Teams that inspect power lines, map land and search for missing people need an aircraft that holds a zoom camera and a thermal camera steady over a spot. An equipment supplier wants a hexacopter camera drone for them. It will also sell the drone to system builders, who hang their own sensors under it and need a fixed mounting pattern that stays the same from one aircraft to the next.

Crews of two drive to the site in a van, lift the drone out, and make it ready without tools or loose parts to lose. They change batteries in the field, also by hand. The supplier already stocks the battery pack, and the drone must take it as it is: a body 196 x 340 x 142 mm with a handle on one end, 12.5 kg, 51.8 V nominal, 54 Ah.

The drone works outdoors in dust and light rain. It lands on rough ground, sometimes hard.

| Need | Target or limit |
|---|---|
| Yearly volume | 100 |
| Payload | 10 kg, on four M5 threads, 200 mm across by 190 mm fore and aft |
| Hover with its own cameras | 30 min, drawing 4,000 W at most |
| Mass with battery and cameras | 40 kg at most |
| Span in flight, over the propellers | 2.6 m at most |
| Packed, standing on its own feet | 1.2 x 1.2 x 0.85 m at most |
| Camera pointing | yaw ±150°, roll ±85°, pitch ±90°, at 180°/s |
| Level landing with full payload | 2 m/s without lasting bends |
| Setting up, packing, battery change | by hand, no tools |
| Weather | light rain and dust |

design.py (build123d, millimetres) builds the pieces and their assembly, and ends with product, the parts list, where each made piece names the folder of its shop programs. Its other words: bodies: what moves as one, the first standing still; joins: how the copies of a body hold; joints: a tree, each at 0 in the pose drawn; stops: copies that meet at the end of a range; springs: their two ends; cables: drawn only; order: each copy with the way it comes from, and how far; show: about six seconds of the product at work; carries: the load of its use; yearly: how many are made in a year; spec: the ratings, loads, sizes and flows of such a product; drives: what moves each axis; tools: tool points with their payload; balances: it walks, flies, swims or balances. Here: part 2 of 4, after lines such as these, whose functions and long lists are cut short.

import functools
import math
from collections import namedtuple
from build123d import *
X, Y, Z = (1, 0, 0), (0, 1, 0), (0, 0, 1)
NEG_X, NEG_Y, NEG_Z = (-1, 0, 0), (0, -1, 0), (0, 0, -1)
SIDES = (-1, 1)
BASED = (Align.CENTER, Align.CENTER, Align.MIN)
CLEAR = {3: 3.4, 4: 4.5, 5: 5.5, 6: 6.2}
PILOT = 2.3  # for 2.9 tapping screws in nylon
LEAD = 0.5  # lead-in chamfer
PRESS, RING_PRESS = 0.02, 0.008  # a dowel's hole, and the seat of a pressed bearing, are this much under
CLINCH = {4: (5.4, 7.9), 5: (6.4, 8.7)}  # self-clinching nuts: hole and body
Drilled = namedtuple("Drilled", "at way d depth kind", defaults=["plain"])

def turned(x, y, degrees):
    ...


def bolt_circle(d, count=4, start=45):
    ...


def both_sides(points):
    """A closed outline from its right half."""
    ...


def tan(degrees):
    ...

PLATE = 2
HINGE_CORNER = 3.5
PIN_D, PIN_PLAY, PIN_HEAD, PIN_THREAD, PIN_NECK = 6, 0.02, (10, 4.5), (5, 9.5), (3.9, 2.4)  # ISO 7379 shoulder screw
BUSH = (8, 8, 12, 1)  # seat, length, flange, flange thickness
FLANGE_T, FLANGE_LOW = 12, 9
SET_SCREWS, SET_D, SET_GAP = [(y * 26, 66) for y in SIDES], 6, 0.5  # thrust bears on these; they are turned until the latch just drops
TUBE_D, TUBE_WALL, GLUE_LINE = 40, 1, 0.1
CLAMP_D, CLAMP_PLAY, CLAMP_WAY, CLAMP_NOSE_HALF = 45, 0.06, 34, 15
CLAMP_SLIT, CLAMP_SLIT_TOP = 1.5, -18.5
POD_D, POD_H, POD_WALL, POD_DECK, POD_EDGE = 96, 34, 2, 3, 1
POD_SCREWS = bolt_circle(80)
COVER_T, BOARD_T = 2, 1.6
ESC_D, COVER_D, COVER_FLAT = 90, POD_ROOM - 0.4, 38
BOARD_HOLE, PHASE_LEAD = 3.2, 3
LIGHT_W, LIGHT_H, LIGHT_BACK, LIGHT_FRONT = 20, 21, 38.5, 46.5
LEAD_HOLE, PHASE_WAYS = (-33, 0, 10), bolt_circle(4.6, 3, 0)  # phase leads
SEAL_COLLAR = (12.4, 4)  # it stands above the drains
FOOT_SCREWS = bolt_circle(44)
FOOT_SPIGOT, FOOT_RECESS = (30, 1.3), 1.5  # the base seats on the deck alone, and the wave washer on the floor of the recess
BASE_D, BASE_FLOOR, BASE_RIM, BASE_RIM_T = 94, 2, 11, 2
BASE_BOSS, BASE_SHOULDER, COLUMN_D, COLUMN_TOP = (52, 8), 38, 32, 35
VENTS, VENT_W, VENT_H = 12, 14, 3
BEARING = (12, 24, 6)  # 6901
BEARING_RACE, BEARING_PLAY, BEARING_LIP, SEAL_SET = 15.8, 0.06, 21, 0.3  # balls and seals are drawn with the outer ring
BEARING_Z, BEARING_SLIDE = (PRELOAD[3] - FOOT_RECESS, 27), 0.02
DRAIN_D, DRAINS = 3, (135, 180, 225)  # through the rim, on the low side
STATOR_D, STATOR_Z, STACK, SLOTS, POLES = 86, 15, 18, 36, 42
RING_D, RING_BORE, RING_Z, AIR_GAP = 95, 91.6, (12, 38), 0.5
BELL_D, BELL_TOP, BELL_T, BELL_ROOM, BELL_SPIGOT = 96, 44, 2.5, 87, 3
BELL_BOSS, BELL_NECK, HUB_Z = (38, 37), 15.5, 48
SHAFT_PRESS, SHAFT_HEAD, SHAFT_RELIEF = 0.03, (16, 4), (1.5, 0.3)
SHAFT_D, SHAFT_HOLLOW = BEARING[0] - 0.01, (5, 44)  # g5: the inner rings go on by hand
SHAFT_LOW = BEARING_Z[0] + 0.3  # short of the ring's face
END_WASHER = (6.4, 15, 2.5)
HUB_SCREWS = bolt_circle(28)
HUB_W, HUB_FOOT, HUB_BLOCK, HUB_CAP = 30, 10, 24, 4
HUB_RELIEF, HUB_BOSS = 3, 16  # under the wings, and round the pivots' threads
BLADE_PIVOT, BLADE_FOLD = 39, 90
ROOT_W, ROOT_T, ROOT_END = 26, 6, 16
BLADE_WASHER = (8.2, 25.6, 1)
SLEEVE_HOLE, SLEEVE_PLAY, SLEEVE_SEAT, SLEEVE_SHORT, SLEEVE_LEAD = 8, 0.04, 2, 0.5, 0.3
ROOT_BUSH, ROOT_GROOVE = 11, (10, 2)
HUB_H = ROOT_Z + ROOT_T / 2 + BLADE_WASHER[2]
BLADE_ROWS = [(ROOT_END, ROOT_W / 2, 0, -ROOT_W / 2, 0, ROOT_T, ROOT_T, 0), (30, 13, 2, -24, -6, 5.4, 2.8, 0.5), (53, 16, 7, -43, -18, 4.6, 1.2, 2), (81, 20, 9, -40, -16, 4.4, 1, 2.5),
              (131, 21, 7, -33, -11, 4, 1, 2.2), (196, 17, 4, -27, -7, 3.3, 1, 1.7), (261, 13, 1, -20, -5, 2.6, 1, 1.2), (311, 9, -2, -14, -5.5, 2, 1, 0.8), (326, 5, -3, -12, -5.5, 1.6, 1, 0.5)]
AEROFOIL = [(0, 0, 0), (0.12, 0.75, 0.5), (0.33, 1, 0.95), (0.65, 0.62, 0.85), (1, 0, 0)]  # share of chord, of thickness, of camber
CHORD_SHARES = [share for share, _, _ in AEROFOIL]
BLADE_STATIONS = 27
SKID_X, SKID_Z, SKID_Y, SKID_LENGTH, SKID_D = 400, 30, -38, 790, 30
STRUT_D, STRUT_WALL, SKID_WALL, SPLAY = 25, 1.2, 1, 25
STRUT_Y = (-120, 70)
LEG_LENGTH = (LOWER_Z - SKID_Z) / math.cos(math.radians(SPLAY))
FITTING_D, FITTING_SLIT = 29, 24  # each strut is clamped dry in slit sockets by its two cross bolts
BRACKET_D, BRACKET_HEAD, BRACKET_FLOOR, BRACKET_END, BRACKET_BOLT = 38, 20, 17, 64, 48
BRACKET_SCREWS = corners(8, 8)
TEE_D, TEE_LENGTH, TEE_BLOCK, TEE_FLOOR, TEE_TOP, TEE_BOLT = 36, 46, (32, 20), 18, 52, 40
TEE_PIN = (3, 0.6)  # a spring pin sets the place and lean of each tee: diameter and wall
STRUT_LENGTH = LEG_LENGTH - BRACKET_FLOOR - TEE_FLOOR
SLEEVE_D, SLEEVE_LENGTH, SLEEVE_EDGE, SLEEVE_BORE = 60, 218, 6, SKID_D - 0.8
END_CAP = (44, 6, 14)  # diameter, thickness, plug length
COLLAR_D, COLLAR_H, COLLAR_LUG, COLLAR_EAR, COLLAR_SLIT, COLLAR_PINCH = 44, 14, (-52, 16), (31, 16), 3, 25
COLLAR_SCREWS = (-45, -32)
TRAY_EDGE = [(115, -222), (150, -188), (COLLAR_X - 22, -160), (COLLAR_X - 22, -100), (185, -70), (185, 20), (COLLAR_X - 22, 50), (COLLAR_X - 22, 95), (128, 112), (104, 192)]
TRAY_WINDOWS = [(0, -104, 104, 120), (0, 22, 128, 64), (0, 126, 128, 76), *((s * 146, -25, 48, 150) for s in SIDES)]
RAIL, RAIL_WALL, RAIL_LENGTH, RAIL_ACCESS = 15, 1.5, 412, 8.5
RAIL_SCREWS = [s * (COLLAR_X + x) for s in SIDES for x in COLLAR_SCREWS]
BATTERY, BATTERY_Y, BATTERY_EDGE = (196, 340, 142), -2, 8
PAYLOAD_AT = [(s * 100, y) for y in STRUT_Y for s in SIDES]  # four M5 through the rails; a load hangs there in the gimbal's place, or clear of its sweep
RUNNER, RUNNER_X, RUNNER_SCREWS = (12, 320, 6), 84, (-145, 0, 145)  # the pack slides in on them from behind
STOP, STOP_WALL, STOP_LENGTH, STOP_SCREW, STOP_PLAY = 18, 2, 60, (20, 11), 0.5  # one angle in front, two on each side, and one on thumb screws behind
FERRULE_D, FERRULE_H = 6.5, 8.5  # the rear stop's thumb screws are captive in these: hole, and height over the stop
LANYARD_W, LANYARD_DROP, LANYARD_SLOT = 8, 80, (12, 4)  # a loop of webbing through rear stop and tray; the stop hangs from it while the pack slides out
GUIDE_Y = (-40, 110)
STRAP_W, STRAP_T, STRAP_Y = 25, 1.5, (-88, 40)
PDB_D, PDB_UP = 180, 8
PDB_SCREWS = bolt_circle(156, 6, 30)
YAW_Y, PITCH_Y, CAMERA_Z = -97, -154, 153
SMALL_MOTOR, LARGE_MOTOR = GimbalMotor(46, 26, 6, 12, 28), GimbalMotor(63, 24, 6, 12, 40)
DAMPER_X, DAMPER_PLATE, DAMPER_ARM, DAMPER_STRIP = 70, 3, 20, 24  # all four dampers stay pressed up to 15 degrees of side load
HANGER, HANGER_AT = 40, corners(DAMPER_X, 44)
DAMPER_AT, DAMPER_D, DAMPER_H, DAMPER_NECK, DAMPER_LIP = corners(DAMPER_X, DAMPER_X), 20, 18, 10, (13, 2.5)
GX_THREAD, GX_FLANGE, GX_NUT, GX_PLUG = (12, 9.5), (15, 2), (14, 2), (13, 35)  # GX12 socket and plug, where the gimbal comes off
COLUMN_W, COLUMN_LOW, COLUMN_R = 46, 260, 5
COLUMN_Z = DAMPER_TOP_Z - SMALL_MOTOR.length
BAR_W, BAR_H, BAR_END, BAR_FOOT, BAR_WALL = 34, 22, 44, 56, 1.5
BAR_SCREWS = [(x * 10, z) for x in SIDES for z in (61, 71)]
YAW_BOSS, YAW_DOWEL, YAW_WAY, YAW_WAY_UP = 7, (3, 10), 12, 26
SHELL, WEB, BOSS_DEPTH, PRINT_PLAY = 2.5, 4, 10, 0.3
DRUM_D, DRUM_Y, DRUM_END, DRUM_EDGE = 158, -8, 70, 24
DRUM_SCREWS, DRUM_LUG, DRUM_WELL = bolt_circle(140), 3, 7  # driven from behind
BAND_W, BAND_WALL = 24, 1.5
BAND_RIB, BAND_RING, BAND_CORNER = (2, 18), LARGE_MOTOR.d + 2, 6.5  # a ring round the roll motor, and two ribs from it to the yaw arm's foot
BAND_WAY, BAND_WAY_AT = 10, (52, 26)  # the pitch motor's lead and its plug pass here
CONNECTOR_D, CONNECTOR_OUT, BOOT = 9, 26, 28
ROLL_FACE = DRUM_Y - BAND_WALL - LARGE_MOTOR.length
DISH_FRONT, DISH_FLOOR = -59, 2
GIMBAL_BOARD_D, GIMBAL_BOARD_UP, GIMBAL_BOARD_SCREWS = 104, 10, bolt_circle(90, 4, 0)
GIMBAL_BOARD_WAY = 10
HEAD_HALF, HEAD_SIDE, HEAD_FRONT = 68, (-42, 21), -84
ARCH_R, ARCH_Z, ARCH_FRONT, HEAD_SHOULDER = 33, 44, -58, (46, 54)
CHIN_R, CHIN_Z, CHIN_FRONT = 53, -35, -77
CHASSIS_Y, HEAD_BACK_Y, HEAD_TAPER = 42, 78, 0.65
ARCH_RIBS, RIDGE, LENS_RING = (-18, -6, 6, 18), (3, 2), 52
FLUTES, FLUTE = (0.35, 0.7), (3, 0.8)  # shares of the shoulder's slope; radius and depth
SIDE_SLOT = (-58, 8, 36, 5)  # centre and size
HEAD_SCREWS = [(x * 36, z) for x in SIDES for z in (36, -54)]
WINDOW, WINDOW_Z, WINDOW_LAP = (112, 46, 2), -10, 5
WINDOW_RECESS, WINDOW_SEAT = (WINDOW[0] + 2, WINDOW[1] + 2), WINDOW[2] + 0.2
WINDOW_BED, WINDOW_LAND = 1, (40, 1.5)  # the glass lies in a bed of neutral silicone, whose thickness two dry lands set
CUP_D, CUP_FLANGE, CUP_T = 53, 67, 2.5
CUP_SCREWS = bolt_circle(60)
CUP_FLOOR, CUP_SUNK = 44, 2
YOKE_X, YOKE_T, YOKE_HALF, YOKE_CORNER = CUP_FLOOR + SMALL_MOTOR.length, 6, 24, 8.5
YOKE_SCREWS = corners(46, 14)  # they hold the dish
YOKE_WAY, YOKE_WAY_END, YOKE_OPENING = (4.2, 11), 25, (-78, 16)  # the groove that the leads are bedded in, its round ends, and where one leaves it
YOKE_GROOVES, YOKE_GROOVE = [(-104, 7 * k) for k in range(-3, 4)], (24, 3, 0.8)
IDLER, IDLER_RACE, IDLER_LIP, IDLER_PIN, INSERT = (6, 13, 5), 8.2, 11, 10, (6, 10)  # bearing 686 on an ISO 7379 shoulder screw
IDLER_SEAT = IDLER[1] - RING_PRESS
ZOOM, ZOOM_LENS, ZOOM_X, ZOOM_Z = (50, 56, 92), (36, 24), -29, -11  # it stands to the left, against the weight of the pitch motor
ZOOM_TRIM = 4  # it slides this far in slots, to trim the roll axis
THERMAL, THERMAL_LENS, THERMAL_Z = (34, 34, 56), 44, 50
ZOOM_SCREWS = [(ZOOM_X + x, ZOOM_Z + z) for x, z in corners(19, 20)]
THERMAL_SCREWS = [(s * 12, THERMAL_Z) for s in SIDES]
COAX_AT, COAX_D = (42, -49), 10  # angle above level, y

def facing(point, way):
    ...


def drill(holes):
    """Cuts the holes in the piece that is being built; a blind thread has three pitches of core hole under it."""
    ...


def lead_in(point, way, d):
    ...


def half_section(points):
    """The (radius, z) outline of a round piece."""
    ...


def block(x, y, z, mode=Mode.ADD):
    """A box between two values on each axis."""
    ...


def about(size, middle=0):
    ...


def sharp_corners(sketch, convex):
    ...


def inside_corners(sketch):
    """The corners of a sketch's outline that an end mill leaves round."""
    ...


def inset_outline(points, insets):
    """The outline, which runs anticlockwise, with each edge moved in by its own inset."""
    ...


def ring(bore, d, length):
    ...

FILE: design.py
def pod_disc(d, thickness):
    with BuildPart() as disc:
        with BuildSketch():
            Circle(d / 2)
            with Locations((COVER_FLAT + 10, 0)):
                RectangleRounded(20, LIGHT_W + 3, 1, mode=Mode.SUBTRACT)
            with Locations(*POD_SCREWS):
                Circle(BOARD_HOLE / 2, mode=Mode.SUBTRACT)
        extrude(amount=thickness)
    return disc.part


def make_pod_cover():
    return pod_disc(COVER_D, COVER_T)


def make_speed_controller():
    return pod_disc(ESC_D, BOARD_T)


# ---- Motor and propeller

MOTOR_BASE_OUTSIDE = [(FOOT_SPIGOT[0] / 2 - 0.3, -FOOT_SPIGOT[1]), (FOOT_SPIGOT[0] / 2, 0.3 - FOOT_SPIGOT[1]), (FOOT_SPIGOT[0] / 2, 0), (BASE_D / 2 - 1, 0), (BASE_D / 2, 1), (BASE_D / 2, BASE_RIM),
                      (BASE_SHOULDER / 2, BASE_RIM), (BASE_SHOULDER / 2, STATOR_Z), (COLUMN_D / 2 - 0.03, STATOR_Z), (COLUMN_D / 2 - 0.03, COLUMN_TOP - LEAD), (COLUMN_D / 2 - LEAD, COLUMN_TOP)]
MOTOR_BASE_INSIDE = [(BEARING_LIP / 2, COLUMN_TOP), (BEARING_LIP / 2, BEARING_Z[1] + BEARING[2]), ((BEARING[1] - RING_PRESS) / 2, BEARING_Z[1] + BEARING[2]), ((BEARING[1] - RING_PRESS) / 2, BEARING_Z[1]),
                     ((BEARING[1] + BEARING_SLIDE) / 2, BEARING_Z[1] - 1), ((BEARING[1] + BEARING_SLIDE) / 2, LEAD - FOOT_SPIGOT[1]), (BEARING[1] / 2 + LEAD, -FOOT_SPIGOT[1])]
MOTOR_BASE_HOLES = [*(Drilled((x, y, BASE_BOSS[1]), NEG_Z, 4, BASE_BOSS[1], "tap through") for x, y in FOOT_SCREWS), Drilled((*LEAD_HOLE[:2], BASE_FLOOR), NEG_Z, LEAD_HOLE[2], BASE_FLOOR)]
DRAIN_HOLES = [Drilled((*turned(BASE_D / 2, 0, angle), BASE_FLOOR + DRAIN_D / 2 - 0.2), (*turned(-1, 0, angle), 0), DRAIN_D, BASE_RIM_T + 1) for angle in DRAINS]


def annulus(inside, outside):
    with BuildSketch() as outline:
        Circle(outside / 2)
        Circle(inside / 2, mode=Mode.SUBTRACT)
    return outline.sketch


def make_motor_base():
    with BuildPart() as base:
        revolve(half_section(MOTOR_BASE_OUTSIDE + MOTOR_BASE_INSIDE), Axis.Z)
        for inside, z in ((BASE_SHOULDER, BASE_BOSS[1]), (BASE_BOSS[0], BASE_FLOOR)):
            extrude(Pos(0, 0, z) * annulus(inside, BASE_D - 2 * BASE_RIM_T), amount=BASE_RIM - z, mode=Mode.SUBTRACT)
        with Locations((0, 0, BASE_RIM)):
            with PolarLocations(BASE_D / 2, VENTS):
                Box(12, VENT_W, 2 * VENT_H, mode=Mode.SUBTRACT)
        drill(MOTOR_BASE_HOLES + DRAIN_HOLES)
    return base.part


SPACER = (BEARING[0] + 0.1, END_WASHER[1], BEARING_Z[1] - BEARING_Z[0] - BEARING[2])


def make_bearing_spacer():
    return ring(*SPACER)


def make_end_washer():
    return ring(*END_WASHER)


BELL_LOW = BEARING_Z[1] + BEARING[2]
BELL_OUTSIDE = [(BELL_NECK / 2, BELL_LOW), (BELL_NECK / 2, RING_Z[1] - BELL_SPIGOT), (RING_BORE / 2 - LEAD, RING_Z[1] - BELL_SPIGOT), (RING_BORE / 2 - 0.04, RING_Z[1] - BELL_SPIGOT + LEAD), (RING_BORE / 2 - 0.04, RING_Z[1]),
                (BELL_D / 2, RING_Z[1]), (BELL_D / 2, BELL_TOP - 1.5), (BELL_D / 2 - 1.5, BELL_TOP), (BELL_BOSS[0] / 2 + 4, BELL_TOP), (BELL_BOSS[0] / 2, HUB_Z)]
BELL_BORE = SHAFT_D - SHAFT_PRESS
BELL_INSIDE = [(BELL_BORE / 2 + LEAD, HUB_Z), (BELL_BORE / 2, HUB_Z - LEAD), (BELL_BORE / 2, BELL_LOW)]
BELL_HOLES = [Drilled((x, y, BELL_BOSS[1]), Z, 4, HUB_Z - BELL_BOSS[1], "tap through") for x, y in HUB_SCREWS]


def make_motor_bell():
    with BuildPart() as bell:
        revolve(half_section(BELL_OUTSIDE + BELL_INSIDE), Axis.Z)
        for inside, z in ((BELL_NECK, BELL_BOSS[1]), (BELL_BOSS[0], BELL_TOP - BELL_T)):
            extrude(Pos(0, 0, BELL_LOW) * annulus(inside, BELL_ROOM), amount=z - BELL_LOW, mode=Mode.SUBTRACT)
        with Locations((0, 0, RING_Z[1])):
            with PolarLocations(BELL_D / 2, VENTS):
                Box(14, VENT_W, 2 * VENT_H, mode=Mode.SUBTRACT)
        drill(BELL_HOLES)
    return bell.part


def shaft_outside(stock=0):
    r, top = SHAFT_D / 2 + stock, HUB_Z + SHAFT_HEAD[1]
    return [(BEARING[0] / 2 - LEAD, SHAFT_LOW), (r, SHAFT_LOW + LEAD + stock), (r, HUB_Z), (SHAFT_HEAD[0] / 2, HUB_Z), (SHAFT_HEAD[0] / 2, top - LEAD), (SHAFT_HEAD[0] / 2 - LEAD, top)]


SHAFT_HOLES = [Drilled((0, 0, SHAFT_LOW), Z, 6, 11, "tap"), Drilled((0, 0, SHAFT_LOW), Z, *SHAFT_HOLLOW)]


def make_motor_shaft():
    with BuildPart() as shaft:
        revolve(half_section([(0, SHAFT_LOW), *shaft_outside(), (0, HUB_Z + SHAFT_HEAD[1])]), Axis.Z)
        extrude(Pos(0, 0, HUB_Z) * annulus(BEARING[0] - 2 * SHAFT_RELIEF[1], SHAFT_HEAD[0]), amount=-SHAFT_RELIEF[0], mode=Mode.SUBTRACT)
        drill(SHAFT_HOLES)
    return shaft.part


SEAT_Z = HUB_FOOT - SLEEVE_SEAT
HUB_HOLES = [*(Drilled((x, y, HUB_H), NEG_Z, CLEAR[4], HUB_H) for x, y in HUB_SCREWS), *(Drilled((s * BLADE_PIVOT, 0, SEAT_Z), NEG_Z, 6, SEAT_Z, "tap through") for s in SIDES),
             *(Drilled((x, -HUB_W / 2, HUB_FOOT + 3), Y, 6, HUB_W) for x in (-18, 0, 18))]
HUB_BORE = SHAFT_HEAD[0] + 0.06


def make_propeller_hub():
    with BuildPart() as hub:
        with BuildSketch():
            SlotCenterToCenter(2 * BLADE_PIVOT, HUB_W)
        extrude(amount=HUB_FOOT)
        block(about(2 * HUB_BLOCK), about(HUB_W), (0, HUB_H))
        with BuildSketch():
            Rectangle(2 * BLADE_PIVOT + HUB_W, HUB_W)
            Circle(BELL_BOSS[0] / 2, mode=Mode.SUBTRACT)
            with Locations(*((s * BLADE_PIVOT, 0) for s in SIDES)):
                Circle(HUB_BOSS / 2, mode=Mode.SUBTRACT)
        extrude(amount=HUB_RELIEF, mode=Mode.SUBTRACT)
        drill([Drilled((0, 0, 0), Z, HUB_BORE, HUB_H), *(Drilled((s * BLADE_PIVOT, 0, HUB_FOOT), NEG_Z, SLEEVE_HOLE, SLEEVE_SEAT) for s in SIDES), *HUB_HOLES])
        lead_in((0, 0, 0), Z, HUB_BORE)
    return hub.part


HUB_CAP_HOLES = [*(Drilled((x, y, HUB_CAP), NEG_Z, CLEAR[4], HUB_CAP) for x, y in HUB_SCREWS), *(Drilled((s * BLADE_PIVOT, 0, HUB_CAP), NEG_Z, SLEEVE_HOLE + 0.1, HUB_CAP) for s in SIDES)]


def make_hub_cap():
    with BuildPart() as cap:
        with BuildSketch():
            SlotCenterToCenter(2 * BLADE_PIVOT, HUB_W)
            with Locations((-24, 0), (0, 0), (24, 0)):
                SlotOverall(12, 7, rotation=90, mode=Mode.SUBTRACT)
        extrude(amount=HUB_CAP)
        drill(HUB_CAP_HOLES)
    return cap.part


def make_blade_washer():
    return ring(*BLADE_WASHER)


PIVOT_SLEEVE = (CLEAR[6], SLEEVE_HOLE - SLEEVE_PLAY, HUB_H + HUB_CAP - SLEEVE_SHORT - SEAT_Z)


def make_pivot_sleeve():
    with BuildPart() as sleeve:
        add(ring(*PIVOT_SLEEVE))
        chamfer(sleeve.edges().filter_by(GeomType.CIRCLE).group_by(SortBy.RADIUS)[-1], SLEEVE_LEAD)
    return sleeve.part


def make_root_bush():
    with BuildPart() as bush:
        extrude(annulus(SLEEVE_HOLE, ROOT_BUSH), amount=ROOT_T / 2, both=True)
        extrude(annulus(ROOT_GROOVE[0], ROOT_BUSH), amount=ROOT_GROOVE[1] / 2, both=True, mode=Mode.SUBTRACT)
    return bush.part


def blade_rows():
    """The blade's rows at even steps, on curves that don't overshoot the given ones."""
    rates = [[(v - u) / (b[0] - a[0]) for u, v in zip(a, b)] for a, b in zip(BLADE_ROWS, BLADE_ROWS[1:])]
    slopes = [[1] + [0] * (len(rates[0]) - 1), *([2 * p * q / (p + q) if p * q > 0 else 0 for p, q in zip(a, b)] for a, b in zip(rates, rates[1:])), rates[-1]]
    rows = []
    for station in range(BLADE_STATIONS):
        x = ROOT_END + (BLADE_ROWS[-1][0] - ROOT_END) * station / (BLADE_STATIONS - 1)
        k = max(i for i, row in enumerate(BLADE_ROWS[:-1]) if row[0] <= x)
        h = BLADE_ROWS[k + 1][0] - BLADE_ROWS[k][0]
        t = (x - BLADE_ROWS[k][0]) / h
        rows.append([(1 + 2 * t) * (1 - t) ** 2 * a + t * (1 - t) ** 2 * h * p + t * t * (3 - 2 * t) * b + t * t * (t - 1) * h * q for a, b, p, q in zip(BLADE_ROWS[k], BLADE_ROWS[k + 1], slopes[k], slopes[k + 1])])
    return rows


def aerofoil(row, side):
    """Points from the leading to the trailing edge of the upper (1) or lower (-1) face, or of the camber line (0)."""
    x, y0, z0, y1, z1, thick, land, camber = row
    return [(x, y0 + (y1 - y0) * c, z0 + (z1 - z0) * c + camber * bow + side * (land + (thick - land) * full) / 2) for c, full, bow in AEROFOIL]


@functools.cache
def make_left_blade():
    """It turns anticlockwise, seen from above."""
    sections, bush = [], make_root_bush()
    for row in blade_rows():
        upper, lower = aerofoil(row, 1), aerofoil(row, -1)
        sections.append(Face(Wire([Edge.make_spline(upper, parameters=CHORD_SHARES), Edge.make_line(upper[-1], lower[-1]),
                                   Edge.make_spline(lower, parameters=CHORD_SHARES), Edge.make_line(lower[0], upper[0])])))
    with BuildPart() as piece:
        loft(sections)
        with BuildSketch():
            Circle(ROOT_W / 2)
            Rectangle(ROOT_END, ROOT_W, align=(Align.MIN, Align.CENTER))
            Circle(SLEEVE_HOLE / 2, mode=Mode.SUBTRACT)
        extrude(amount=ROOT_T / 2, both=True)
        add(bush, mode=Mode.SUBTRACT)
    return piece.part


def make_right_blade():
    with BuildPart() as piece:
        add(make_left_blade())
        mirror(about=Plane.XZ, mode=Mode.REPLACE)
    return piece.part


# ---- Landing gear and battery tray

DOWN_THE_FACE = (-math.sin(math.radians(SPLAY)), 0, -math.cos(math.radians(SPLAY)))
BRACKET_OUTSIDE = [(FITTING_D / 2 - LEAD, -BRACKET_END), (FITTING_D / 2, LEAD - BRACKET_END), (FITTING_D / 2, -BRACKET_HEAD - 6), (BRACKET_D / 2, -BRACKET_HEAD), (BRACKET_D / 2, 10)]
STRUT_SEAT = STRUT_D + CLAMP_PLAY
BRACKET_INSIDE = [(5, 10), (5, -BRACKET_FLOOR), (STRUT_SEAT / 2, -BRACKET_FLOOR), (STRUT_SEAT / 2, LEAD - BRACKET_END), (STRUT_SEAT / 2 + LEAD, -BRACKET_END)]
LEG_BRACKET_HOLES = [*(Drilled((turned(x, 0, -SPLAY)[0], y, turned(x, 0, -SPLAY)[1]), DOWN_THE_FACE, 4, 7.5, "tap") for x, y in BRACKET_SCREWS), Drilled((-FITTING_D / 2, 0, -BRACKET_BOLT), X, CLEAR[4], FITTING_D)]


def make_leg_bracket():
    with BuildPart() as bracket:
        revolve(half_section(BRACKET_OUTSIDE + BRACKET_INSIDE), Axis.Z)
        split(bisect_by=Plane((0, 0, 0), z_dir=DOWN_THE_FACE), keep=Keep.TOP)
        block(about(CLAMP_SLIT), about(FITTING_D), (-BRACKET_END, FITTING_SLIT - BRACKET_END), Mode.SUBTRACT)
        drill(LEG_BRACKET_HOLES)
    return bracket.part


STRUT_HOLES = [Drilled((-STRUT_D / 2, 0, z - TEE_FLOOR), X, CLEAR[4], STRUT_D) for z in (TEE_BOLT, LEG_LENGTH - BRACKET_BOLT)]


def make_leg_strut():
    with BuildPart() as strut:
        extrude(annulus(STRUT_D - 2 * STRUT_WALL, STRUT_D), amount=STRUT_LENGTH)
        drill(STRUT_HOLES)
    return strut.part


SKID_TEE_HOLES = [Drilled((-FITTING_D / 2, 0, TEE_BOLT), X, CLEAR[4], FITTING_D), Drilled((-TEE_D / 2, 0, 0), X, TEE_PIN[0], TEE_D)]


def tee_block():
    """The block between the two sockets, seen along the skid: its flanks run into the sleeve."""
    top = (TEE_BLOCK[0] / 2, TEE_BLOCK[1])
    touch = math.degrees(math.atan2(top[1], top[0]) - math.acos(TEE_D / 2 / math.hypot(*top)))
    return both_sides([turned(TEE_D / 2, 0, touch), top])


def make_skid_tee():
    with BuildPart() as tee:
        Cylinder(TEE_D / 2, TEE_LENGTH, rotation=(90, 0, 0))
        with BuildSketch(Plane.XZ):
            Polygon(*tee_block(), align=None)
        extrude(amount=TEE_BLOCK[0] / 2, both=True)
        Cylinder(FITTING_D / 2, TEE_TOP, align=BASED)
        drill([Drilled((0, -TEE_LENGTH / 2, 0), Y, SKID_D + 2 * GLUE_LINE, TEE_LENGTH), Drilled((0, 0, TEE_TOP), NEG_Z, STRUT_SEAT, TEE_TOP - TEE_FLOOR), *SKID_TEE_HOLES])
        lead_in((0, 0, TEE_TOP), NEG_Z, STRUT_SEAT)
        block(about(CLAMP_SLIT), about(FITTING_D), (TEE_TOP - FITTING_SLIT, TEE_TOP), Mode.SUBTRACT)
        for s in SIDES:
            lead_in((0, s * TEE_LENGTH / 2, 0), (0, -s, 0), SKID_D + 2 * GLUE_LINE)
    return tee.part


SKID_FRONT = SKID_Y - SKID_LENGTH / 2
SKID_HOLES = [Drilled((-SKID_D / 2, 0, y - SKID_FRONT), X, TEE_PIN[0], SKID_D) for y in STRUT_Y]


def make_skid_tube():
    with BuildPart() as skid:
        extrude(annulus(SKID_D - 2 * SKID_WALL, SKID_D), amount=SKID_LENGTH)
        drill(SKID_HOLES)
    return skid.part


def make_skid_sleeve():
    with BuildPart() as sleeve:
        extrude(annulus(SLEEVE_BORE, SLEEVE_D), amount=SLEEVE_LENGTH)
        fillet(sleeve.edges().filter_by(GeomType.CIRCLE).group_by(SortBy.RADIUS)[-1], SLEEVE_EDGE)
    return sleeve.part


CAP_PLUG = SKID_D / 2 - SKID_WALL - GLUE_LINE
CAP_OUTSIDE = [(CAP_PLUG - 1, -END_CAP[2]), (CAP_PLUG, 2 - END_CAP[2]), (CAP_PLUG, 0), (END_CAP[0] / 2, 0), (END_CAP[0] / 2, END_CAP[1] - 2.5), (END_CAP[0] / 2 - 3, END_CAP[1])]
CAP_ROOM = 20


def make_skid_cap():
    with BuildPart() as cap:
        revolve(half_section([(0, -END_CAP[2]), *CAP_OUTSIDE, (0, END_CAP[1])]), Axis.Z)
        drill([Drilled((0, 0, -END_CAP[2]), Z, CAP_ROOM, END_CAP[2] - 3)])
    return cap.part


UP_THE_STRUT = (-math.sin(math.radians(SPLAY)), 0, math.cos(math.radians(SPLAY)))
COLLAR_MID = -COLLAR_H / 2 * tan(SPLAY)
TRAY_CLAMP_HOLES = [*(Drilled((x, 0, COLLAR_H), NEG_Z, 4, COLLAR_H, "tap through") for x in COLLAR_SCREWS), Drilled((COLLAR_PINCH, -COLLAR_EAR[1] / 2, COLLAR_H / 2), Y, CLEAR[4], COLLAR_EAR[1] / 2),
                    Drilled((COLLAR_PINCH, 0, COLLAR_H / 2), Y, 4, COLLAR_EAR[1] / 2, "tap through")]


def tray_clamp_outline():
    with BuildSketch() as outline:
        with Locations((COLLAR_MID, 0)):
            Circle(COLLAR_D / 2)
        Rectangle(-COLLAR_LUG[0], COLLAR_LUG[1], align=(Align.MAX, Align.CENTER))
        Rectangle(*COLLAR_EAR, align=(Align.MIN, Align.CENTER))
        fillet(outline.vertices(), 4)
    return outline.sketch


def make_tray_clamp():
    with BuildPart() as clamp:
        extrude(tray_clamp_outline(), amount=COLLAR_H)
        with Locations(facing((0, 0, 0), UP_THE_STRUT)):
            Cylinder((STRUT_D + CLAMP_PLAY) / 2, 5 * COLLAR_H, mode=Mode.SUBTRACT)
        block((0, COLLAR_EAR[0]), about(COLLAR_SLIT), (0, COLLAR_H), Mode.SUBTRACT)
        drill(TRAY_CLAMP_HOLES)
    return clamp.part


STOP_X, STOP_Y = BATTERY[0] / 2 + STOP_PLAY, BATTERY[1] / 2 + STOP_PLAY
LANYARD_Y = BATTERY_Y + STOP_Y + STOP_SCREW[1]
LANYARD_SIZE = (TRAY_EDGE[-1][1] - LANYARD_Y - STRAP_T / 2, LANYARD_DROP)  # it lies against the tray's rear edge
STOP_PLACES = [(0, BATTERY_Y - STOP_Y, 180), *((s * STOP_X, y, -90 * s) for s in SIDES for y in GUIDE_Y), (0, BATTERY_Y + STOP_Y, 0)]  # x, y and turn; the last comes off
STOP_SCREWS = [(x + u, y + v) for x, y, angle in STOP_PLACES for s in SIDES for u, v in [turned(s * STOP_SCREW[0], STOP_SCREW[1], angle)]]
TRAY_HOLES = [Drilled((x, y, PLATE), NEG_Z, CLINCH[d][0], PLATE) for places, d in ((STOP_SCREWS, 4), (PAYLOAD_AT, 5)) for x, y in places]
RUNNER_AT = [(s * RUNNER_X, BATTERY_Y + y) for s in SIDES for y in RUNNER_SCREWS]
HANGERS = [(x, YAW_Y + y) for x, y in HANGER_AT]
STRAP_X = BATTERY[0] / 2 + STRAP_T


def make_battery_tray():
    with BuildPart() as tray:
        with BuildSketch() as outline:
            Polygon(*both_sides(TRAY_EDGE), align=None)
            fillet(outline.vertices(), 14)
            for x, y, w, h in TRAY_WINDOWS:
                with Locations((x, y)):
                    RectangleRounded(w, h, 10, mode=Mode.SUBTRACT)
            with Locations(*((s * (STRAP_X + STRAP_T / 2), y) for s in SIDES for y in STRAP_Y)):
                SlotOverall(STRAP_W + 6, 4, rotation=90, mode=Mode.SUBTRACT)
            with Locations(*((x, y) for x in RAIL_SCREWS for y in STRUT_Y), *HANGERS):
                Circle(CLEAR[4] / 2, mode=Mode.SUBTRACT)
            with Locations((0, LANYARD_Y)):
                SlotOverall(*LANYARD_SLOT, mode=Mode.SUBTRACT)
            with Locations(*RUNNER_AT):
                Circle(CLEAR[3] / 2, mode=Mode.SUBTRACT)
        extrude(amount=PLATE)
        drill(TRAY_HOLES)
    return tray.part


RAIL_HOLES = [Drilled((x, 0, s * RAIL / 2), (0, 0, -s), d, 2 * RAIL_WALL) for s, d in ((1, CLEAR[4]), (-1, RAIL_ACCESS)) for x in RAIL_SCREWS]  # the heads bear inside, on the upper wall
RAIL_HOLES += [Drilled((x, 0, RAIL / 2), NEG_Z, CLEAR[5], RAIL) for x, _ in PAYLOAD_AT[:2]]


def make_tray_rail():
    with BuildPart() as rail:
        with BuildSketch(Plane.YZ):
            Rectangle(RAIL, RAIL)
            Rectangle(RAIL - 2 * RAIL_WALL, RAIL - 2 * RAIL_WALL, mode=Mode.SUBTRACT)
        extrude(amount=RAIL_LENGTH / 2, both=True)
        drill(RAIL_HOLES)
    return rail.part


STOP_HOLES = [Drilled((s * STOP_SCREW[0], STOP_SCREW[1], STOP_WALL), NEG_Z, CLEAR[4], STOP_WALL) for s in SIDES]


def make_battery_stop():
    with BuildPart() as stop:
        with BuildSketch(Plane.YZ):
            Polygon((0, 0), (STOP, 0), (STOP, STOP_WALL), (STOP_WALL, STOP_WALL), (STOP_WALL, STOP), (0, STOP), align=None)
        extrude(amount=STOP_LENGTH / 2, both=True)
        drill(STOP_HOLES)
    return stop.part

REAR_STOP_HOLES = [Drilled((s * STOP_SCREW[0], STOP_SCREW[1], STOP_WALL), NEG_Z, FERRULE_D, STOP_WALL) for s in SIDES]


def make_rear_stop():
    """A battery stop with wider holes for the ferrules, and a slot for the lanyard."""
    with BuildPart() as stop:
        add(make_battery_stop())
        drill(REAR_STOP_HOLES)
        with BuildSketch():
            with Locations((0, STOP_SCREW[1])):
                SlotOverall(*LANYARD_SLOT)
        extrude(amount=STOP_WALL, mode=Mode.SUBTRACT)
    return stop.part


RUNNER_HOLES = [Drilled((0, y, RUNNER[2]), NEG_Z, PILOT, RUNNER[2]) for y in RUNNER_SCREWS]


def make_battery_runner():
    with BuildPart() as runner:
        with BuildSketch():
            RectangleRounded(*RUNNER[:2], 5)
        extrude(amount=RUNNER[2])
        drill(RUNNER_HOLES)
    return runner.part


# ---- Gimbal

def make_lower_damper_plate():
    with BuildPart() as plate:
        with BuildSketch():
            SlotCenterToCenter(2 * DAMPER_X, DAMPER_STRIP, rotation=90)
            Circle(GX_THREAD[0] / 2 + 0.1, mode=Mode.SUBTRACT)
            for y, d in ((DAMPER_X, DAMPER_NECK), (HANGER_AT[0][1], CLEAR[4])):
                with Locations((0, y), (0, -y)):
                    Circle(d / 2, mode=Mode.SUBTRACT)
        extrude(amount=DAMPER_PLATE)
    return plate.part


def make_upper_damper_plate():
    with BuildPart() as plate:
        with BuildSketch() as cross:
            for s in SIDES:
                SlotCenterToCenter(2 * math.hypot(*DAMPER_AT[0]), DAMPER_ARM, rotation=45 * s)
            fillet(inside_corners(cross.sketch_local), SMALL_MOTOR.d / 2)
            Circle(SMALL_MOTOR.bore / 2 + 1, mode=Mode.SUBTRACT)
            for places, d in ((DAMPER_AT, DAMPER_NECK), (bolt_circle(SMALL_MOTOR.screws), CLEAR[3])):
                with Locations(*places):
                    Circle(d / 2, mode=Mode.SUBTRACT)
        extrude(amount=DAMPER_PLATE)
    return plate.part


def across(y):
    """The plane across the roll axis at y, with x and z as in the product."""
    return Plane.XZ.offset(-y)


# The yaw arm is two milled halves, each with column, bar and the foot that the roll plate is screwed to; their origin is on the roll axis.
COLUMN_FRONT, COLUMN_BACK = about(COLUMN_W, YAW_Y)
YAW_LOW, YAW_TOP = COLUMN_LOW - CAMERA_Z, COLUMN_Z - CAMERA_Z
BAR_TOP = YAW_LOW + BAR_H
YAW_SCREWS = [(YAW_Y, YAW_LOW + 5), (-62, BAR_TOP - 4), (-18, YAW_LOW + 4), (8, BAR_TOP - 4), (BAR_END - 4, BAR_FOOT + 12)]
YAW_DOWELS = [(COLUMN_FRONT + 4, YAW_LOW + 44), (DRUM_Y + BOSS_DEPTH / 2, BAR_FOOT + 10)]


def yaw_arm_holes(side):
    """The right half has the threads and holds the dowels."""
    out, rotor = (side, 0, 0), [(x, YAW_Y + y) for x, y in bolt_circle(SMALL_MOTOR.screws) if x * side > 0]
    holes = [*(Drilled((x, y, YAW_TOP), NEG_Z, CLEAR[3], WEB) for x, y in rotor), *(Drilled((x, y, YAW_LOW), Z, 6.5, 2 * BAR_WALL) for x, y in rotor),
             *(Drilled((x, DRUM_Y, z), Y, 3, 7.5, "tap") for x, z in BAR_SCREWS if x * side > 0), *(Drilled((0, y, z), out, YAW_DOWEL[0] - side * PRESS, 6, "ream") for y, z in YAW_DOWELS)]
    if side > 0:
        return holes + [Drilled((0, y, z), out, 3, 9, "tap") for y, z in YAW_SCREWS]
    return holes + [*(Drilled((0, y, z), out, CLEAR[3], BAR_W / 2) for y, z in YAW_SCREWS), Drilled((-COLUMN_W / 2, *YAW_SCREWS[0]), X, 6.5, (COLUMN_W - BAR_W) / 2),
                    Drilled((-COLUMN_W / 2, YAW_Y, YAW_LOW + YAW_WAY_UP), X, YAW_WAY, BAR_WALL)]


def yaw_arm_outline():
    with BuildSketch() as outline:
        Polygon((COLUMN_FRONT, YAW_LOW), (DRUM_Y, YAW_LOW), (DRUM_Y, BAR_FOOT), (BAR_END, BAR_FOOT), (BAR_END, BAR_TOP), (COLUMN_BACK, BAR_TOP), (COLUMN_BACK, YAW_TOP), (COLUMN_FRONT, YAW_TOP), align=None)
        fillet(outline.vertices().group_by(Axis.X)[-1].sort_by(Axis.Y)[-1], BAR_H + 6)
        fillet(inside_corners(outline.sketch_local), 6.5)
    return outline.sketch


def yaw_arm_pockets():
    """Each pocket's outline and depth: all of the arm, the column, and the step that leaves its round edges their wall."""
    low, top, bar, foot, end = YAW_LOW + BAR_WALL, YAW_TOP - WEB, BAR_TOP - BAR_WALL, DRUM_Y + BOSS_DEPTH, BAR_END - BAR_WALL

    def column(inset):
        return [(COLUMN_BACK - inset, low), (COLUMN_BACK - inset, top), (COLUMN_FRONT + inset, top), (COLUMN_FRONT + inset, low)]

    whole = [(DRUM_Y + BAR_WALL, low), (DRUM_Y + BAR_WALL, DRUM_D / 2), (foot, DRUM_D / 2), (foot, BAR_FOOT - 5), (end, BAR_FOOT - 5), (end, bar), (COLUMN_BACK - BAR_WALL, bar), *column(BAR_WALL)[1:]]
    pockets = []
    for points, depth in ((whole, BAR_W / 2 - BAR_WALL), (column(BAR_WALL), COLUMN_W / 2 - COLUMN_R), (column(COLUMN_R), COLUMN_W / 2 - BAR_WALL)):
        with BuildSketch() as pocket:
            Polygon(*points, align=None)
            if points is whole:
                fillet(pocket.vertices().group_by(Axis.X)[-1].sort_by(Axis.Y)[-1], BAR_H + 6 - BAR_WALL)
            with Locations(*YAW_SCREWS[1:], YAW_DOWELS[0]):
                Circle(YAW_BOSS / 2, mode=Mode.SUBTRACT)
            with Locations(YAW_SCREWS[0]):
                Circle(YAW_BOSS / 2 + 1, mode=Mode.SUBTRACT)
            fillet(sharp_corners(pocket.sketch_local, True), HINGE_CORNER)
        pockets.append((pocket.sketch, depth))
    return pockets


def yaw_arm_half(side):
    outline, pockets = yaw_arm_outline(), yaw_arm_pockets()
    with BuildPart() as half:
        with BuildSketch(Plane.XY.offset(YAW_LOW)):
            with Locations((0, YAW_Y)):
                RectangleRounded(COLUMN_W, COLUMN_W, COLUMN_R)
        extrude(amount=YAW_TOP - YAW_LOW)
        block((0, -side * COLUMN_W), (COLUMN_FRONT, COLUMN_BACK), (YAW_LOW, YAW_TOP), Mode.SUBTRACT)
        extrude(Plane.YZ * outline, amount=BAR_W / 2, dir=(side, 0, 0))
        for pocket, depth in pockets:
            extrude(Plane.YZ * pocket, amount=depth, dir=(side, 0, 0), mode=Mode.SUBTRACT)
        block(about(SMALL_MOTOR.bore), about(SMALL_MOTOR.bore, YAW_Y), (YAW_TOP - WEB, YAW_TOP), Mode.SUBTRACT)  # cable way
        drill(yaw_arm_holes(side))
    return half.part


def make_right_yaw_arm():
    return yaw_arm_half(1)


def make_left_yaw_arm():
    return yaw_arm_half(-1)


def make_roll_drum():
    """The cover of the gimbal board; it comes off backward."""
    lug = DRUM_Y + GIMBAL_BOARD_UP
    with BuildPart() as drum:
        for inset, mode in ((0, Mode.ADD), (SHELL, Mode.SUBTRACT)):
            with BuildPart(mode=mode) as cup:
                with BuildSketch(across(DRUM_Y)):
                    Circle(DRUM_D / 2 - inset)
                extrude(amount=DRUM_Y - DRUM_END + inset)
                fillet(cup.faces().sort_by(Axis.Y)[-1].edges(), DRUM_EDGE - inset)
                if inset:
                    with BuildSketch(across(lug)):
                        with PolarLocations(math.hypot(*DRUM_SCREWS[0]) + 4, len(DRUM_SCREWS), 45):
                            SlotOverall(DRUM_WELL + 11, DRUM_WELL + 3)
                    extrude(amount=lug - DRUM_END, mode=Mode.SUBTRACT)
        block(about(BAR_W + 2 * PRINT_PLAY), (DRUM_Y, BAR_END + PRINT_PLAY), (BAR_FOOT, DRUM_D), Mode.SUBTRACT)
        block((-DRUM_D, 2 * SHELL - DRUM_D / 2), (DRUM_Y, DRUM_Y + 24), about(6), Mode.SUBTRACT)  # notch for the yaw motor's lead
        for x, z in DRUM_SCREWS:
            drill([Drilled((x, lug, z), Y, CLEAR[3], DRUM_LUG), Drilled((x, lug + DRUM_LUG, z), Y, DRUM_WELL, DRUM_END)])
    return drum.part


BAND_OUTSIDE = [(DRUM_D / 2 - LEAD, 0), (DRUM_D / 2, LEAD), (DRUM_D / 2, BAND_W - LEAD), (DRUM_D / 2 - LEAD, BAND_W)]
BAND_INSIDE = [(DRUM_D / 2 - BAND_WALL, BAND_W), (DRUM_D / 2 - BAND_WALL, BAND_RIB[1]), (BAND_RING / 2, BAND_RIB[1]), (BAND_RING / 2, BAND_WALL), (10, BAND_WALL), (10, 0)]
ROLL_PLATE_HOLES = [*(Drilled((x, y, BAND_WALL), NEG_Z, CLEAR[3], BAND_WALL) for x, y in (*DRUM_SCREWS, *BAR_SCREWS, *GIMBAL_BOARD_SCREWS, *bolt_circle(LARGE_MOTOR.screws))),
                    Drilled((*BAND_WAY_AT, BAND_WALL), NEG_Z, BAND_WAY, BAND_WALL), Drilled((DRUM_D / 2, 0, BAND_W / 2), NEG_X, CONNECTOR_D + 0.1, 4)]


def roll_plate_pockets():
    with BuildSketch() as pockets:
        add(annulus(BAND_RING + 2 * BAND_RIB[0], DRUM_D - 2 * BAND_WALL))
        with Locations(*((s * BAR_W / 2, 0) for s in SIDES)):
            Rectangle(BAND_RIB[0], DRUM_D, align=(Align.CENTER, Align.MIN), mode=Mode.SUBTRACT)
        fillet([corner for corner in pockets.vertices() if abs(corner.X) < BAR_W], BAND_CORNER)
    return pockets.sketch


def make_roll_plate():
    with BuildPart() as plate:
        revolve(half_section(BAND_OUTSIDE + BAND_INSIDE), Axis.Z)
        drill(ROLL_PLATE_HOLES)
        extrude(Pos(0, 0, BAND_WALL) * roll_plate_pockets(), amount=BAND_RIB[1] - BAND_WALL, dir=Z, mode=Mode.SUBTRACT)
    return plate.part


def make_gimbal_board():
    with BuildPart() as board:
        with BuildSketch():
            add(annulus(GIMBAL_BOARD_WAY, GIMBAL_BOARD_D))
            with Locations(*GIMBAL_BOARD_SCREWS):
                Circle(BOARD_HOLE / 2, mode=Mode.SUBTRACT)
        extrude(amount=BOARD_T)
    return board.part


COAX_WAY = (turned(1, 0, COAX_AT[0])[0], 0, turned(1, 0, COAX_AT[0])[1])
COAX_POINT = (COAX_WAY[0] * DRUM_D / 2, COAX_AT[1], COAX_WAY[2] * DRUM_D / 2)


YOKE_FRONT, YOKE_OUT = ROLL_FACE - YOKE_T, YOKE_X + YOKE_T


def make_roll_dish():
    """A cover that slides into the pitch arm from the front; its origin is on the roll axis."""
    with BuildPart() as dish:
        extrude(across(ROLL_FACE) * annulus(DRUM_D - 2 * SHELL, DRUM_D), amount=ROLL_FACE - DISH_FRONT, dir=NEG_Y)
        extrude(across(YOKE_FRONT) * annulus(LARGE_MOTOR.screws + 10, DRUM_D), amount=DISH_FLOOR, dir=NEG_Y)
        for s in SIDES:
            block((s * (YOKE_X - YOKE_CORNER - PRINT_PLAY), s * DRUM_D), (DISH_FRONT, ROLL_FACE), about(2 * (YOKE_HALF + PRINT_PLAY)), Mode.SUBTRACT)
        drill([*(Drilled((x, YOKE_FRONT, z), NEG_Y, CLEAR[3], DISH_FLOOR) for x, z in YOKE_SCREWS), Drilled(COAX_POINT, tuple(-v for v in COAX_WAY), COAX_D - 3.5, 5)])
    return dish.part


PITCH_ARM_HOLES = [*(Drilled((x, ROLL_FACE, z), NEG_Y, CLEAR[3], YOKE_T) for x, z in bolt_circle(LARGE_MOTOR.screws)), Drilled((0, ROLL_FACE, 0), NEG_Y, LARGE_MOTOR.bore + 2, YOKE_T),
                   *(Drilled((x, ROLL_FACE, z), NEG_Y, 3, YOKE_T, "tap through") for x, z in YOKE_SCREWS),
                   *(Drilled((YOKE_OUT, PITCH_Y + y, z), NEG_X, d, depth) for d, depth in ((6.5, YOKE_T - WEB), (CLEAR[3], YOKE_T)) for y, z in bolt_circle(SMALL_MOTOR.screws))]


def yoke_plan():
    tip = PITCH_Y - YOKE_HALF
    with BuildSketch() as plan:
        Polygon(*both_sides([(YOKE_X, YOKE_FRONT), (YOKE_X, tip), (YOKE_OUT, tip), (YOKE_OUT, ROLL_FACE)]), align=None)
        fillet(inside_corners(plan.sketch_local), YOKE_CORNER)
    return plan.sketch


def make_pitch_arm():
    """Its origin is on the roll axis."""
    with BuildPart() as arm:
        extrude(yoke_plan(), amount=YOKE_HALF, both=True)
        with BuildSketch(Plane.YZ):
            with Locations((PITCH_Y, 0)):
                Circle(YOKE_HALF)
                Rectangle(ROLL_FACE - PITCH_Y, 2 * YOKE_HALF, align=(Align.MIN, Align.CENTER))
        extrude(amount=YOKE_OUT, both=True, mode=Mode.INTERSECT)
        with BuildSketch():
            with Locations((YOKE_X + YOKE_WAY[0] - YOKE_WAY_END / 2, (PITCH_Y + YOKE_OPENING[0]) / 2)):
                SlotCenterToCenter(YOKE_OPENING[0] - PITCH_Y, YOKE_WAY_END, rotation=90)
        extrude(amount=YOKE_WAY[1] / 2, both=True, mode=Mode.SUBTRACT)
        with BuildSketch(Plane.YZ.offset(YOKE_OUT)):
            with Locations((YOKE_OPENING[0], 0)):
                SlotOverall(YOKE_OPENING[1], YOKE_WAY[1] + 1)
        extrude(amount=-YOKE_T, mode=Mode.SUBTRACT)
        with BuildSketch(Plane.YZ.offset(YOKE_OUT)):  # cooling grooves
            with Locations(*YOKE_GROOVES):
                SlotOverall(*YOKE_GROOVE[:2])
        extrude(amount=-YOKE_GROOVE[2], mode=Mode.SUBTRACT)
        drill([*PITCH_ARM_HOLES, Drilled((-YOKE_OUT, PITCH_Y, 0), X, IDLER_SEAT, IDLER[2]), Drilled((-YOKE_OUT, PITCH_Y, 0), X, IDLER_LIP, YOKE_T)])
        lead_in((-YOKE_OUT, PITCH_Y, 0), X, IDLER_SEAT)
    return arm.part


def head_section(inset=0):
    """The camera head across its length: a wide middle, an arch over it and a round chin under it."""
    with BuildSketch() as section:
        Polygon(*both_sides([(HEAD_HALF, HEAD_SIDE[0]), (HEAD_HALF, HEAD_SIDE[1]), HEAD_SHOULDER, (ARCH_R - 12, HEAD_SHOULDER[1] + 6)]), align=None)
        with Locations((0, ARCH_Z)):
            Circle(ARCH_R)
        with Locations((0, CHIN_Z)):
            Circle(CHIN_R)
        fillet([v for v in section.vertices() if abs(v.X) > HEAD_HALF - 1], 8)
        if inset:
            offset(amount=-inset, kind=Kind.INTERSECTION)
    return section.sketch


def head_side(inset):
    """The head from the side: the middle stands forward of arch and chin."""
    low, high = HEAD_SIDE
    points = [(CHASSIS_Y + 10, -90), (CHASSIS_Y + 10, 90), (ARCH_FRONT + 4, 90), (ARCH_FRONT, high + 5), (HEAD_FRONT, high), (HEAD_FRONT, low), (CHIN_FRONT, low - 3), (CHIN_FRONT + 4, -90)]
    with BuildSketch(Plane.YZ) as side:
        Polygon(*inset_outline(points, [inset] * len(points)), align=None)
    return side.sketch


def make_camera_housing():
    """Its origin is where the roll and pitch axes cross."""
    with BuildPart() as housing:
        for inset, mode in ((0, Mode.ADD), (SHELL, Mode.SUBTRACT)):
            with BuildPart(mode=mode):
                extrude(across(CHASSIS_Y) * head_section(inset), amount=CHASSIS_Y - HEAD_FRONT, dir=NEG_Y)
                extrude(head_side(inset), amount=HEAD_HALF + 1, both=True, mode=Mode.INTERSECT)
        for y in ARCH_RIBS:
            with BuildSketch(across(y)):
                with Locations((0, ARCH_Z)):
                    Circle(ARCH_R + 1.5)
                    Circle(ARCH_R - 1, mode=Mode.SUBTRACT)
                with Locations((0, HEAD_SHOULDER[1] + 5)):
                    Rectangle(3 * ARCH_R, ARCH_R, align=(Align.CENTER, Align.MIN), mode=Mode.INTERSECT)
            extrude(amount=4)
        with BuildSketch(across(ARCH_FRONT - RIDGE[1])):  # ridge round the arch's face, and the ring of the lens
            with Locations((0, ARCH_Z - ARCH_R / 2)):
                SlotCenterToCenter(ARCH_R, 2 * ARCH_R + 1, rotation=90)
                SlotCenterToCenter(ARCH_R, 2 * (ARCH_R - RIDGE[0]), rotation=90, mode=Mode.SUBTRACT)
            with Locations((0, THERMAL_Z)):
                Circle(LENS_RING / 2)
            with Locations((0, HEAD_SIDE[1] + 3)):
                Rectangle(3 * ARCH_R, 3 * ARCH_R, align=(Align.CENTER, Align.MIN), mode=Mode.INTERSECT)
        extrude(amount=-RIDGE[1] - 4)
        slope = Vector(*HEAD_SHOULDER) - Vector(HEAD_HALF, HEAD_SIDE[1])
        flutes = [Vector(HEAD_HALF, HEAD_SIDE[1]) + slope * share + slope.normalized().rotate(Axis.Z, -90) * (FLUTE[0] - FLUTE[1]) for share in FLUTES]
        with BuildSketch(across(ARCH_FRONT + 10)):
            with Locations(*((s * flute.X, flute.Y) for flute in flutes for s in SIDES)):
                Circle(FLUTE[0])
        extrude(amount=ARCH_FRONT + 20 - CHASSIS_Y, mode=Mode.SUBTRACT)
        for s in SIDES:
            with BuildSketch(Plane.YZ.offset(s * HEAD_HALF)):
                with Locations(SIDE_SLOT[:2]):
                    SlotOverall(*SIDE_SLOT[2:])
            extrude(amount=FLUTE[1], both=True, mode=Mode.SUBTRACT)
        for s, d, depth in ((1, CUP_FLANGE + 6, 14), (-1, INSERT[0] + 8, INSERT[1])):  # seats of the pitch cup and of the bearing's screw
            with BuildSketch(Plane.YZ.offset(s * HEAD_HALF)):
                Circle(d / 2)
            extrude(amount=-s * depth)
        with BuildSketch(across(CHASSIS_Y)):
            for x, z in HEAD_SCREWS:
                with Locations((x + math.copysign(4 if z < 0 else 8, x), z)):
                    SlotOverall(16 if z < 0 else 24, 8)
            add(head_section(1), mode=Mode.INTERSECT)
        extrude(amount=14)
        with BuildSketch(across(HEAD_FRONT)):  # frame behind the window
            with Locations((0, WINDOW_Z)):
                RectangleRounded(WINDOW[0] + 8, WINDOW[1] + 8, 6)
        extrude(amount=-WINDOW[2] - WINDOW_BED - SHELL)
        for size, depth in ((WINDOW_RECESS, WINDOW_SEAT), ((WINDOW[0] - 2 * WINDOW_LAP, WINDOW[1] - 2 * WINDOW_LAP), 6)):
            with BuildSketch(across(HEAD_FRONT)):
                with Locations((0, WINDOW_Z)):
                    RectangleRounded(*size, 4)
            extrude(amount=-depth, mode=Mode.SUBTRACT)
        with BuildSketch(across(HEAD_FRONT + WINDOW_SEAT)):  # bed of the sealant
            with Locations((0, WINDOW_Z)):
                RectangleRounded(*WINDOW_RECESS, 4)
                Rectangle(WINDOW_LAND[0], WINDOW[1] - 2 * (WINDOW_LAP - WINDOW_LAND[1]), mode=Mode.SUBTRACT)
        extrude(amount=-WINDOW_BED, mode=Mode.SUBTRACT)
        drill([Drilled((0, HEAD_FRONT, THERMAL_Z), Y, THERMAL_LENS + 0.6, 32), Drilled((HEAD_HALF, 0, 0), NEG_X, CUP_D + 0.4, 22)])
        drill([Drilled((HEAD_HALF, 0, 0), NEG_X, CUP_FLANGE + 1, CUP_SUNK + CUP_T), Drilled((-HEAD_HALF, 0, 0), X, *INSERT)])
        drill([Drilled((HEAD_HALF, y, z), NEG_X, PILOT, 13) for y, z in CUP_SCREWS])
        drill([Drilled((x, CHASSIS_Y, z), NEG_Y, PILOT, 12) for x, z in HEAD_SCREWS])
    return housing.part


def make_camera_chassis():
    with BuildPart() as chassis:
        with BuildSketch():
            add(head_section())
            with Locations(*HEAD_SCREWS, *THERMAL_SCREWS):
                Circle(CLEAR[3] / 2, mode=Mode.SUBTRACT)
            with Locations(*ZOOM_SCREWS):
                SlotCenterToCenter(ZOOM_TRIM, CLEAR[3], mode=Mode.SUBTRACT)
            with Locations((36, ZOOM_Z)):
                RectangleRounded(42, 48, 6, mode=Mode.SUBTRACT)
        extrude(amount=PLATE)
    return chassis.part


def make_camera_back():
    start = CHASSIS_Y + PLATE
    with BuildPart() as back:
        for inset, mode in ((0, Mode.ADD), (SHELL + 1, Mode.SUBTRACT)):
            section = head_section(inset)
            loft([across(start) * section, across(HEAD_BACK_Y - min(inset, SHELL)) * scale(section, HEAD_TAPER, about=(0, 0, 0), mode=Mode.PRIVATE)], ruled=True, mode=mode)
        with BuildSketch(across(start)):
            for x, z in HEAD_SCREWS:
                with Locations((x + math.copysign(4 if z < 0 else 8, x), z)):
                    SlotOverall(18 if z < 0 else 26, 10)
            add(head_section(3), mode=Mode.INTERSECT)
        extrude(amount=-3)
        for x, z in HEAD_SCREWS:
            drill([Drilled((x, start, z), Y, CLEAR[3], 3), Drilled((x, start + 3, z), Y, 7, HEAD_BACK_Y)])
    return back.part


CUP_DEPTH = HEAD_HALF - CUP_SUNK - CUP_FLOOR
CUP_OUTSIDE = [(CUP_D / 2 - LEAD, -CUP_T), (CUP_D / 2, LEAD - CUP_T), (CUP_D / 2, CUP_DEPTH - CUP_T), (CUP_FLANGE / 2, CUP_DEPTH - CUP_T), (CUP_FLANGE / 2, CUP_DEPTH)]
CUP_INSIDE = [(SMALL_MOTOR.d / 2 + 1.5 + LEAD, CUP_DEPTH), (SMALL_MOTOR.d / 2 + 1.5, CUP_DEPTH - LEAD), (SMALL_MOTOR.d / 2 + 1.5, 0), (8, 0), (8, -CUP_T)]
PITCH_CUP_HOLES = [*(Drilled((x, y, 0), NEG_Z, CLEAR[3], CUP_T) for x, y in bolt_circle(SMALL_MOTOR.screws)), *(Drilled((x, y, CUP_DEPTH), NEG_Z, 3.2, CUP_T) for x, y in CUP_SCREWS)]


def make_pitch_cup():
    with BuildPart() as cup:
        revolve(half_section(CUP_OUTSIDE + CUP_INSIDE), Axis.Z)
        drill(PITCH_CUP_HOLES)
    return cup.part


def make_distribution_board():
    with BuildPart() as board:
        with BuildSketch():
            Circle(PDB_D / 2)
            with Locations(*PDB_SCREWS):
                Circle(BOARD_HOLE / 2, mode=Mode.SUBTRACT)
        extrude(amount=BOARD_T)
    return board.part


# ---- Bought parts

HEADS = {"ISO4762": {3: (5.5, 3), 4: (7, 4)}, "ISO7380": {3: (5.7, 1.65), 4: (7.6, 2.2), 6: (10.5, 3.3)}, "TAPPING": {2.2: (4.2, 1.8), 2.9: (5.6, 2.4)}}
NUTS = {"ISO10511 M4": (4, 7, 5), "ISO7040 M5": (5, 8, 6.2), "ISO4035 M12x1": (12, 18, 6)}


@functools.cache
def make_screw(name):
    standard, size = name.split()
    d, length = map(float, size.lstrip("M").split("x"))
    head, height = HEADS[standard][d]
    crown = [(head / 2, height * 0.9), (head * 0.45, height)] if standard == "ISO4762" else [(head / 2, height * 0.15), (head * 0.42, height * 0.6), (head * 0.27, height)]
    with BuildPart() as screw:
        revolve(half_section([(0, -length), (d / 2, -length), (d / 2, 0), (head / 2, 0), *crown, (0, height)]), Axis.Z)
        with BuildSketch(Plane.XY.offset(height)):
            RegularPolygon(head * 0.24, 6)
        extrude(amount=-height * 0.55, mode=Mode.SUBTRACT)
    return screw.part


@functools.cache
def make_hexagon(d, flats, length):
    """A nut or a standoff."""
    with BuildPart() as nut:
        with BuildSketch():
            RegularPolygon(flats / 2, 6, major_radius=False)
            Circle(d / 2, mode=Mode.SUBTRACT)
        extrude(amount=length)
    return nut.part


def make_set_screw():
    with BuildPart() as screw:
        revolve(half_section([(0, -FLANGE_T), (SET_D * 0.4, -FLANGE_T), (SET_D / 2, SET_D / 10 - FLANGE_T), (SET_D / 2, 0), (0, 0)]), Axis.Z)
        with BuildSketch():
            RegularPolygon(SET_D / 4, 6, major_radius=False)
        extrude(amount=-SET_D * 0.78, mode=Mode.SUBTRACT)
    return screw.part


def make_wave_washer(bore, d, sheet, height):
    """Three waves, at their fitted height."""
    wave = (height - sheet) / 2
    rims = [Edge.make_spline([(*turned(size / 2, 0, angle), wave + wave * math.cos(math.radians(3 * angle))) for angle in range(0, 360, 10)], periodic=True) for size in (bore, d)]
    with BuildPart() as washer:
        extrude(Face.make_surface_from_curves(*rims), amount=sheet, dir=Z)
    return washer.part


def make_bearing_outer_ring(bearing, race, lip):
    _, d, width = bearing
    with BuildPart() as outer:
        extrude(annulus(lip, d), amount=width)
        extrude(Pos(0, 0, SEAL_SET) * annulus(race + BEARING_PLAY, lip), amount=width - 2 * SEAL_SET)
    return outer.part


def make_dowel(d, length):
    with BuildPart() as pin:
        Cylinder(d / 2, length, align=BASED)
        chamfer(pin.edges().filter_by(GeomType.CIRCLE), 0.3)
    return pin.part


def make_shoulder_screw(length):
    """The shoulder ends on z = 0, and the thread points down."""
    r, top = (PIN_D - PIN_PLAY) / 2, length + PIN_HEAD[1]
    with BuildPart() as screw:
        revolve(half_section([(0, -PIN_THREAD[1]), (PIN_THREAD[0] / 2 - LEAD, -PIN_THREAD[1]), (PIN_THREAD[0] / 2, LEAD - PIN_THREAD[1]), (PIN_THREAD[0] / 2, -PIN_NECK[1]), (PIN_NECK[0] / 2, -PIN_NECK[1]),
                              (PIN_NECK[0] / 2, 0), (r, 0), (r, length), (PIN_HEAD[0] / 2, length), (PIN_HEAD[0] / 2, top - LEAD), (PIN_HEAD[0] / 2 - LEAD, top), (0, top)]), Axis.Z)
        with BuildSketch(Plane.XY.offset(top)):
            RegularPolygon(1.5, 6, major_radius=False)
        extrude(amount=-2.4, mode=Mode.SUBTRACT)
    return screw.part


def make_spring_pin():
    return ring(TEE_PIN[0] - 2 * TEE_PIN[1], TEE_PIN[0], TEE_D)


def make_clinch_nut(d):
    hole, body = CLINCH[d]
    with BuildPart() as nut:
        revolve(half_section([(d / 2, -0.9), (hole / 2, -0.9), (hole / 2, 0), (body / 2, 0), (body / 2, 2), (d / 2, 2)]), Axis.Z)
    return nut.part


def make_insert():
    with BuildPart() as insert:
        extrude(annulus(PIN_THREAD[0], INSERT[0]), amount=-INSERT[1])
    return insert.part


def make_thumb_screw():
    """Its skirt slides 5.3 up the ferrule, which lifts the thread out of the nut, and then catches on the ferrule's rim."""
    r, top = FERRULE_D / 2, FERRULE_H
    with BuildPart() as screw:
        revolve(half_section([(0, -7), (2, -7), (2, top), (r + 0.85, top), (r + 0.85, 2.2), (r + 0.2, 2.2), (r + 0.2, 1.2), (6.5, 1.2), (6.5, top + 1.5), (6, top + 2), (0, top + 2)]), Axis.Z)
    return screw.part


def make_screw_ferrule():
    """Its flange stands on the rear stop, on z = 0."""
    r, top = FERRULE_D / 2, FERRULE_H
    with BuildPart() as ferrule:
        revolve(half_section([(2.3, -STOP_WALL), (r, -STOP_WALL), (r, 0), (4.5, 0), (4.5, 1), (r, 1), (r, top - 1), (r + 0.65, top - 1), (r + 0.65, top), (2.3, top)]), Axis.Z)
    return ferrule.part


def make_hinge_bush():
    seat, length, flange, thick = BUSH
    with BuildPart() as bush:
        revolve(half_section([(PIN_D / 2, thick), (flange / 2, thick), (flange / 2, 0), (seat / 2, 0), (seat / 2, thick - length + LEAD), (seat / 2 - 0.3, thick - length), (PIN_D / 2, thick - length)]), Axis.Z)
    return bush.part


def make_grommet(d, bore, length):
    """Its flange stands on z = 0, and its neck reaches down into the hole."""
    with BuildPart() as grommet:
        revolve(half_section([(bore / 2, -length), (d / 2 - 0.3, -length), (d / 2, LEAD - length), (d / 2, 0), (d / 2 + 1.2, 0), (d / 2 + 1.2, 1), (bore / 2, 1)]), Axis.Z)
    return grommet.part


def make_lead_seal():
    """It is slit, and shuts round the three phase leads."""
    neck = POD_DECK + BASE_FLOOR
    with BuildPart() as seal:
        revolve(half_section([(0, -neck), (LEAD_HOLE[2] / 2 - 0.3, -neck), (LEAD_HOLE[2] / 2, LEAD - neck), (LEAD_HOLE[2] / 2, 0), (SEAL_COLLAR[0] / 2, 0), (SEAL_COLLAR[0] / 2, SEAL_COLLAR[1]), (0, SEAL_COLLAR[1])]), Axis.Z)
        drill([Drilled((x, y, -neck), Z, PHASE_LEAD, neck + SEAL_COLLAR[1]) for x, y in PHASE_WAYS])
    return seal.part
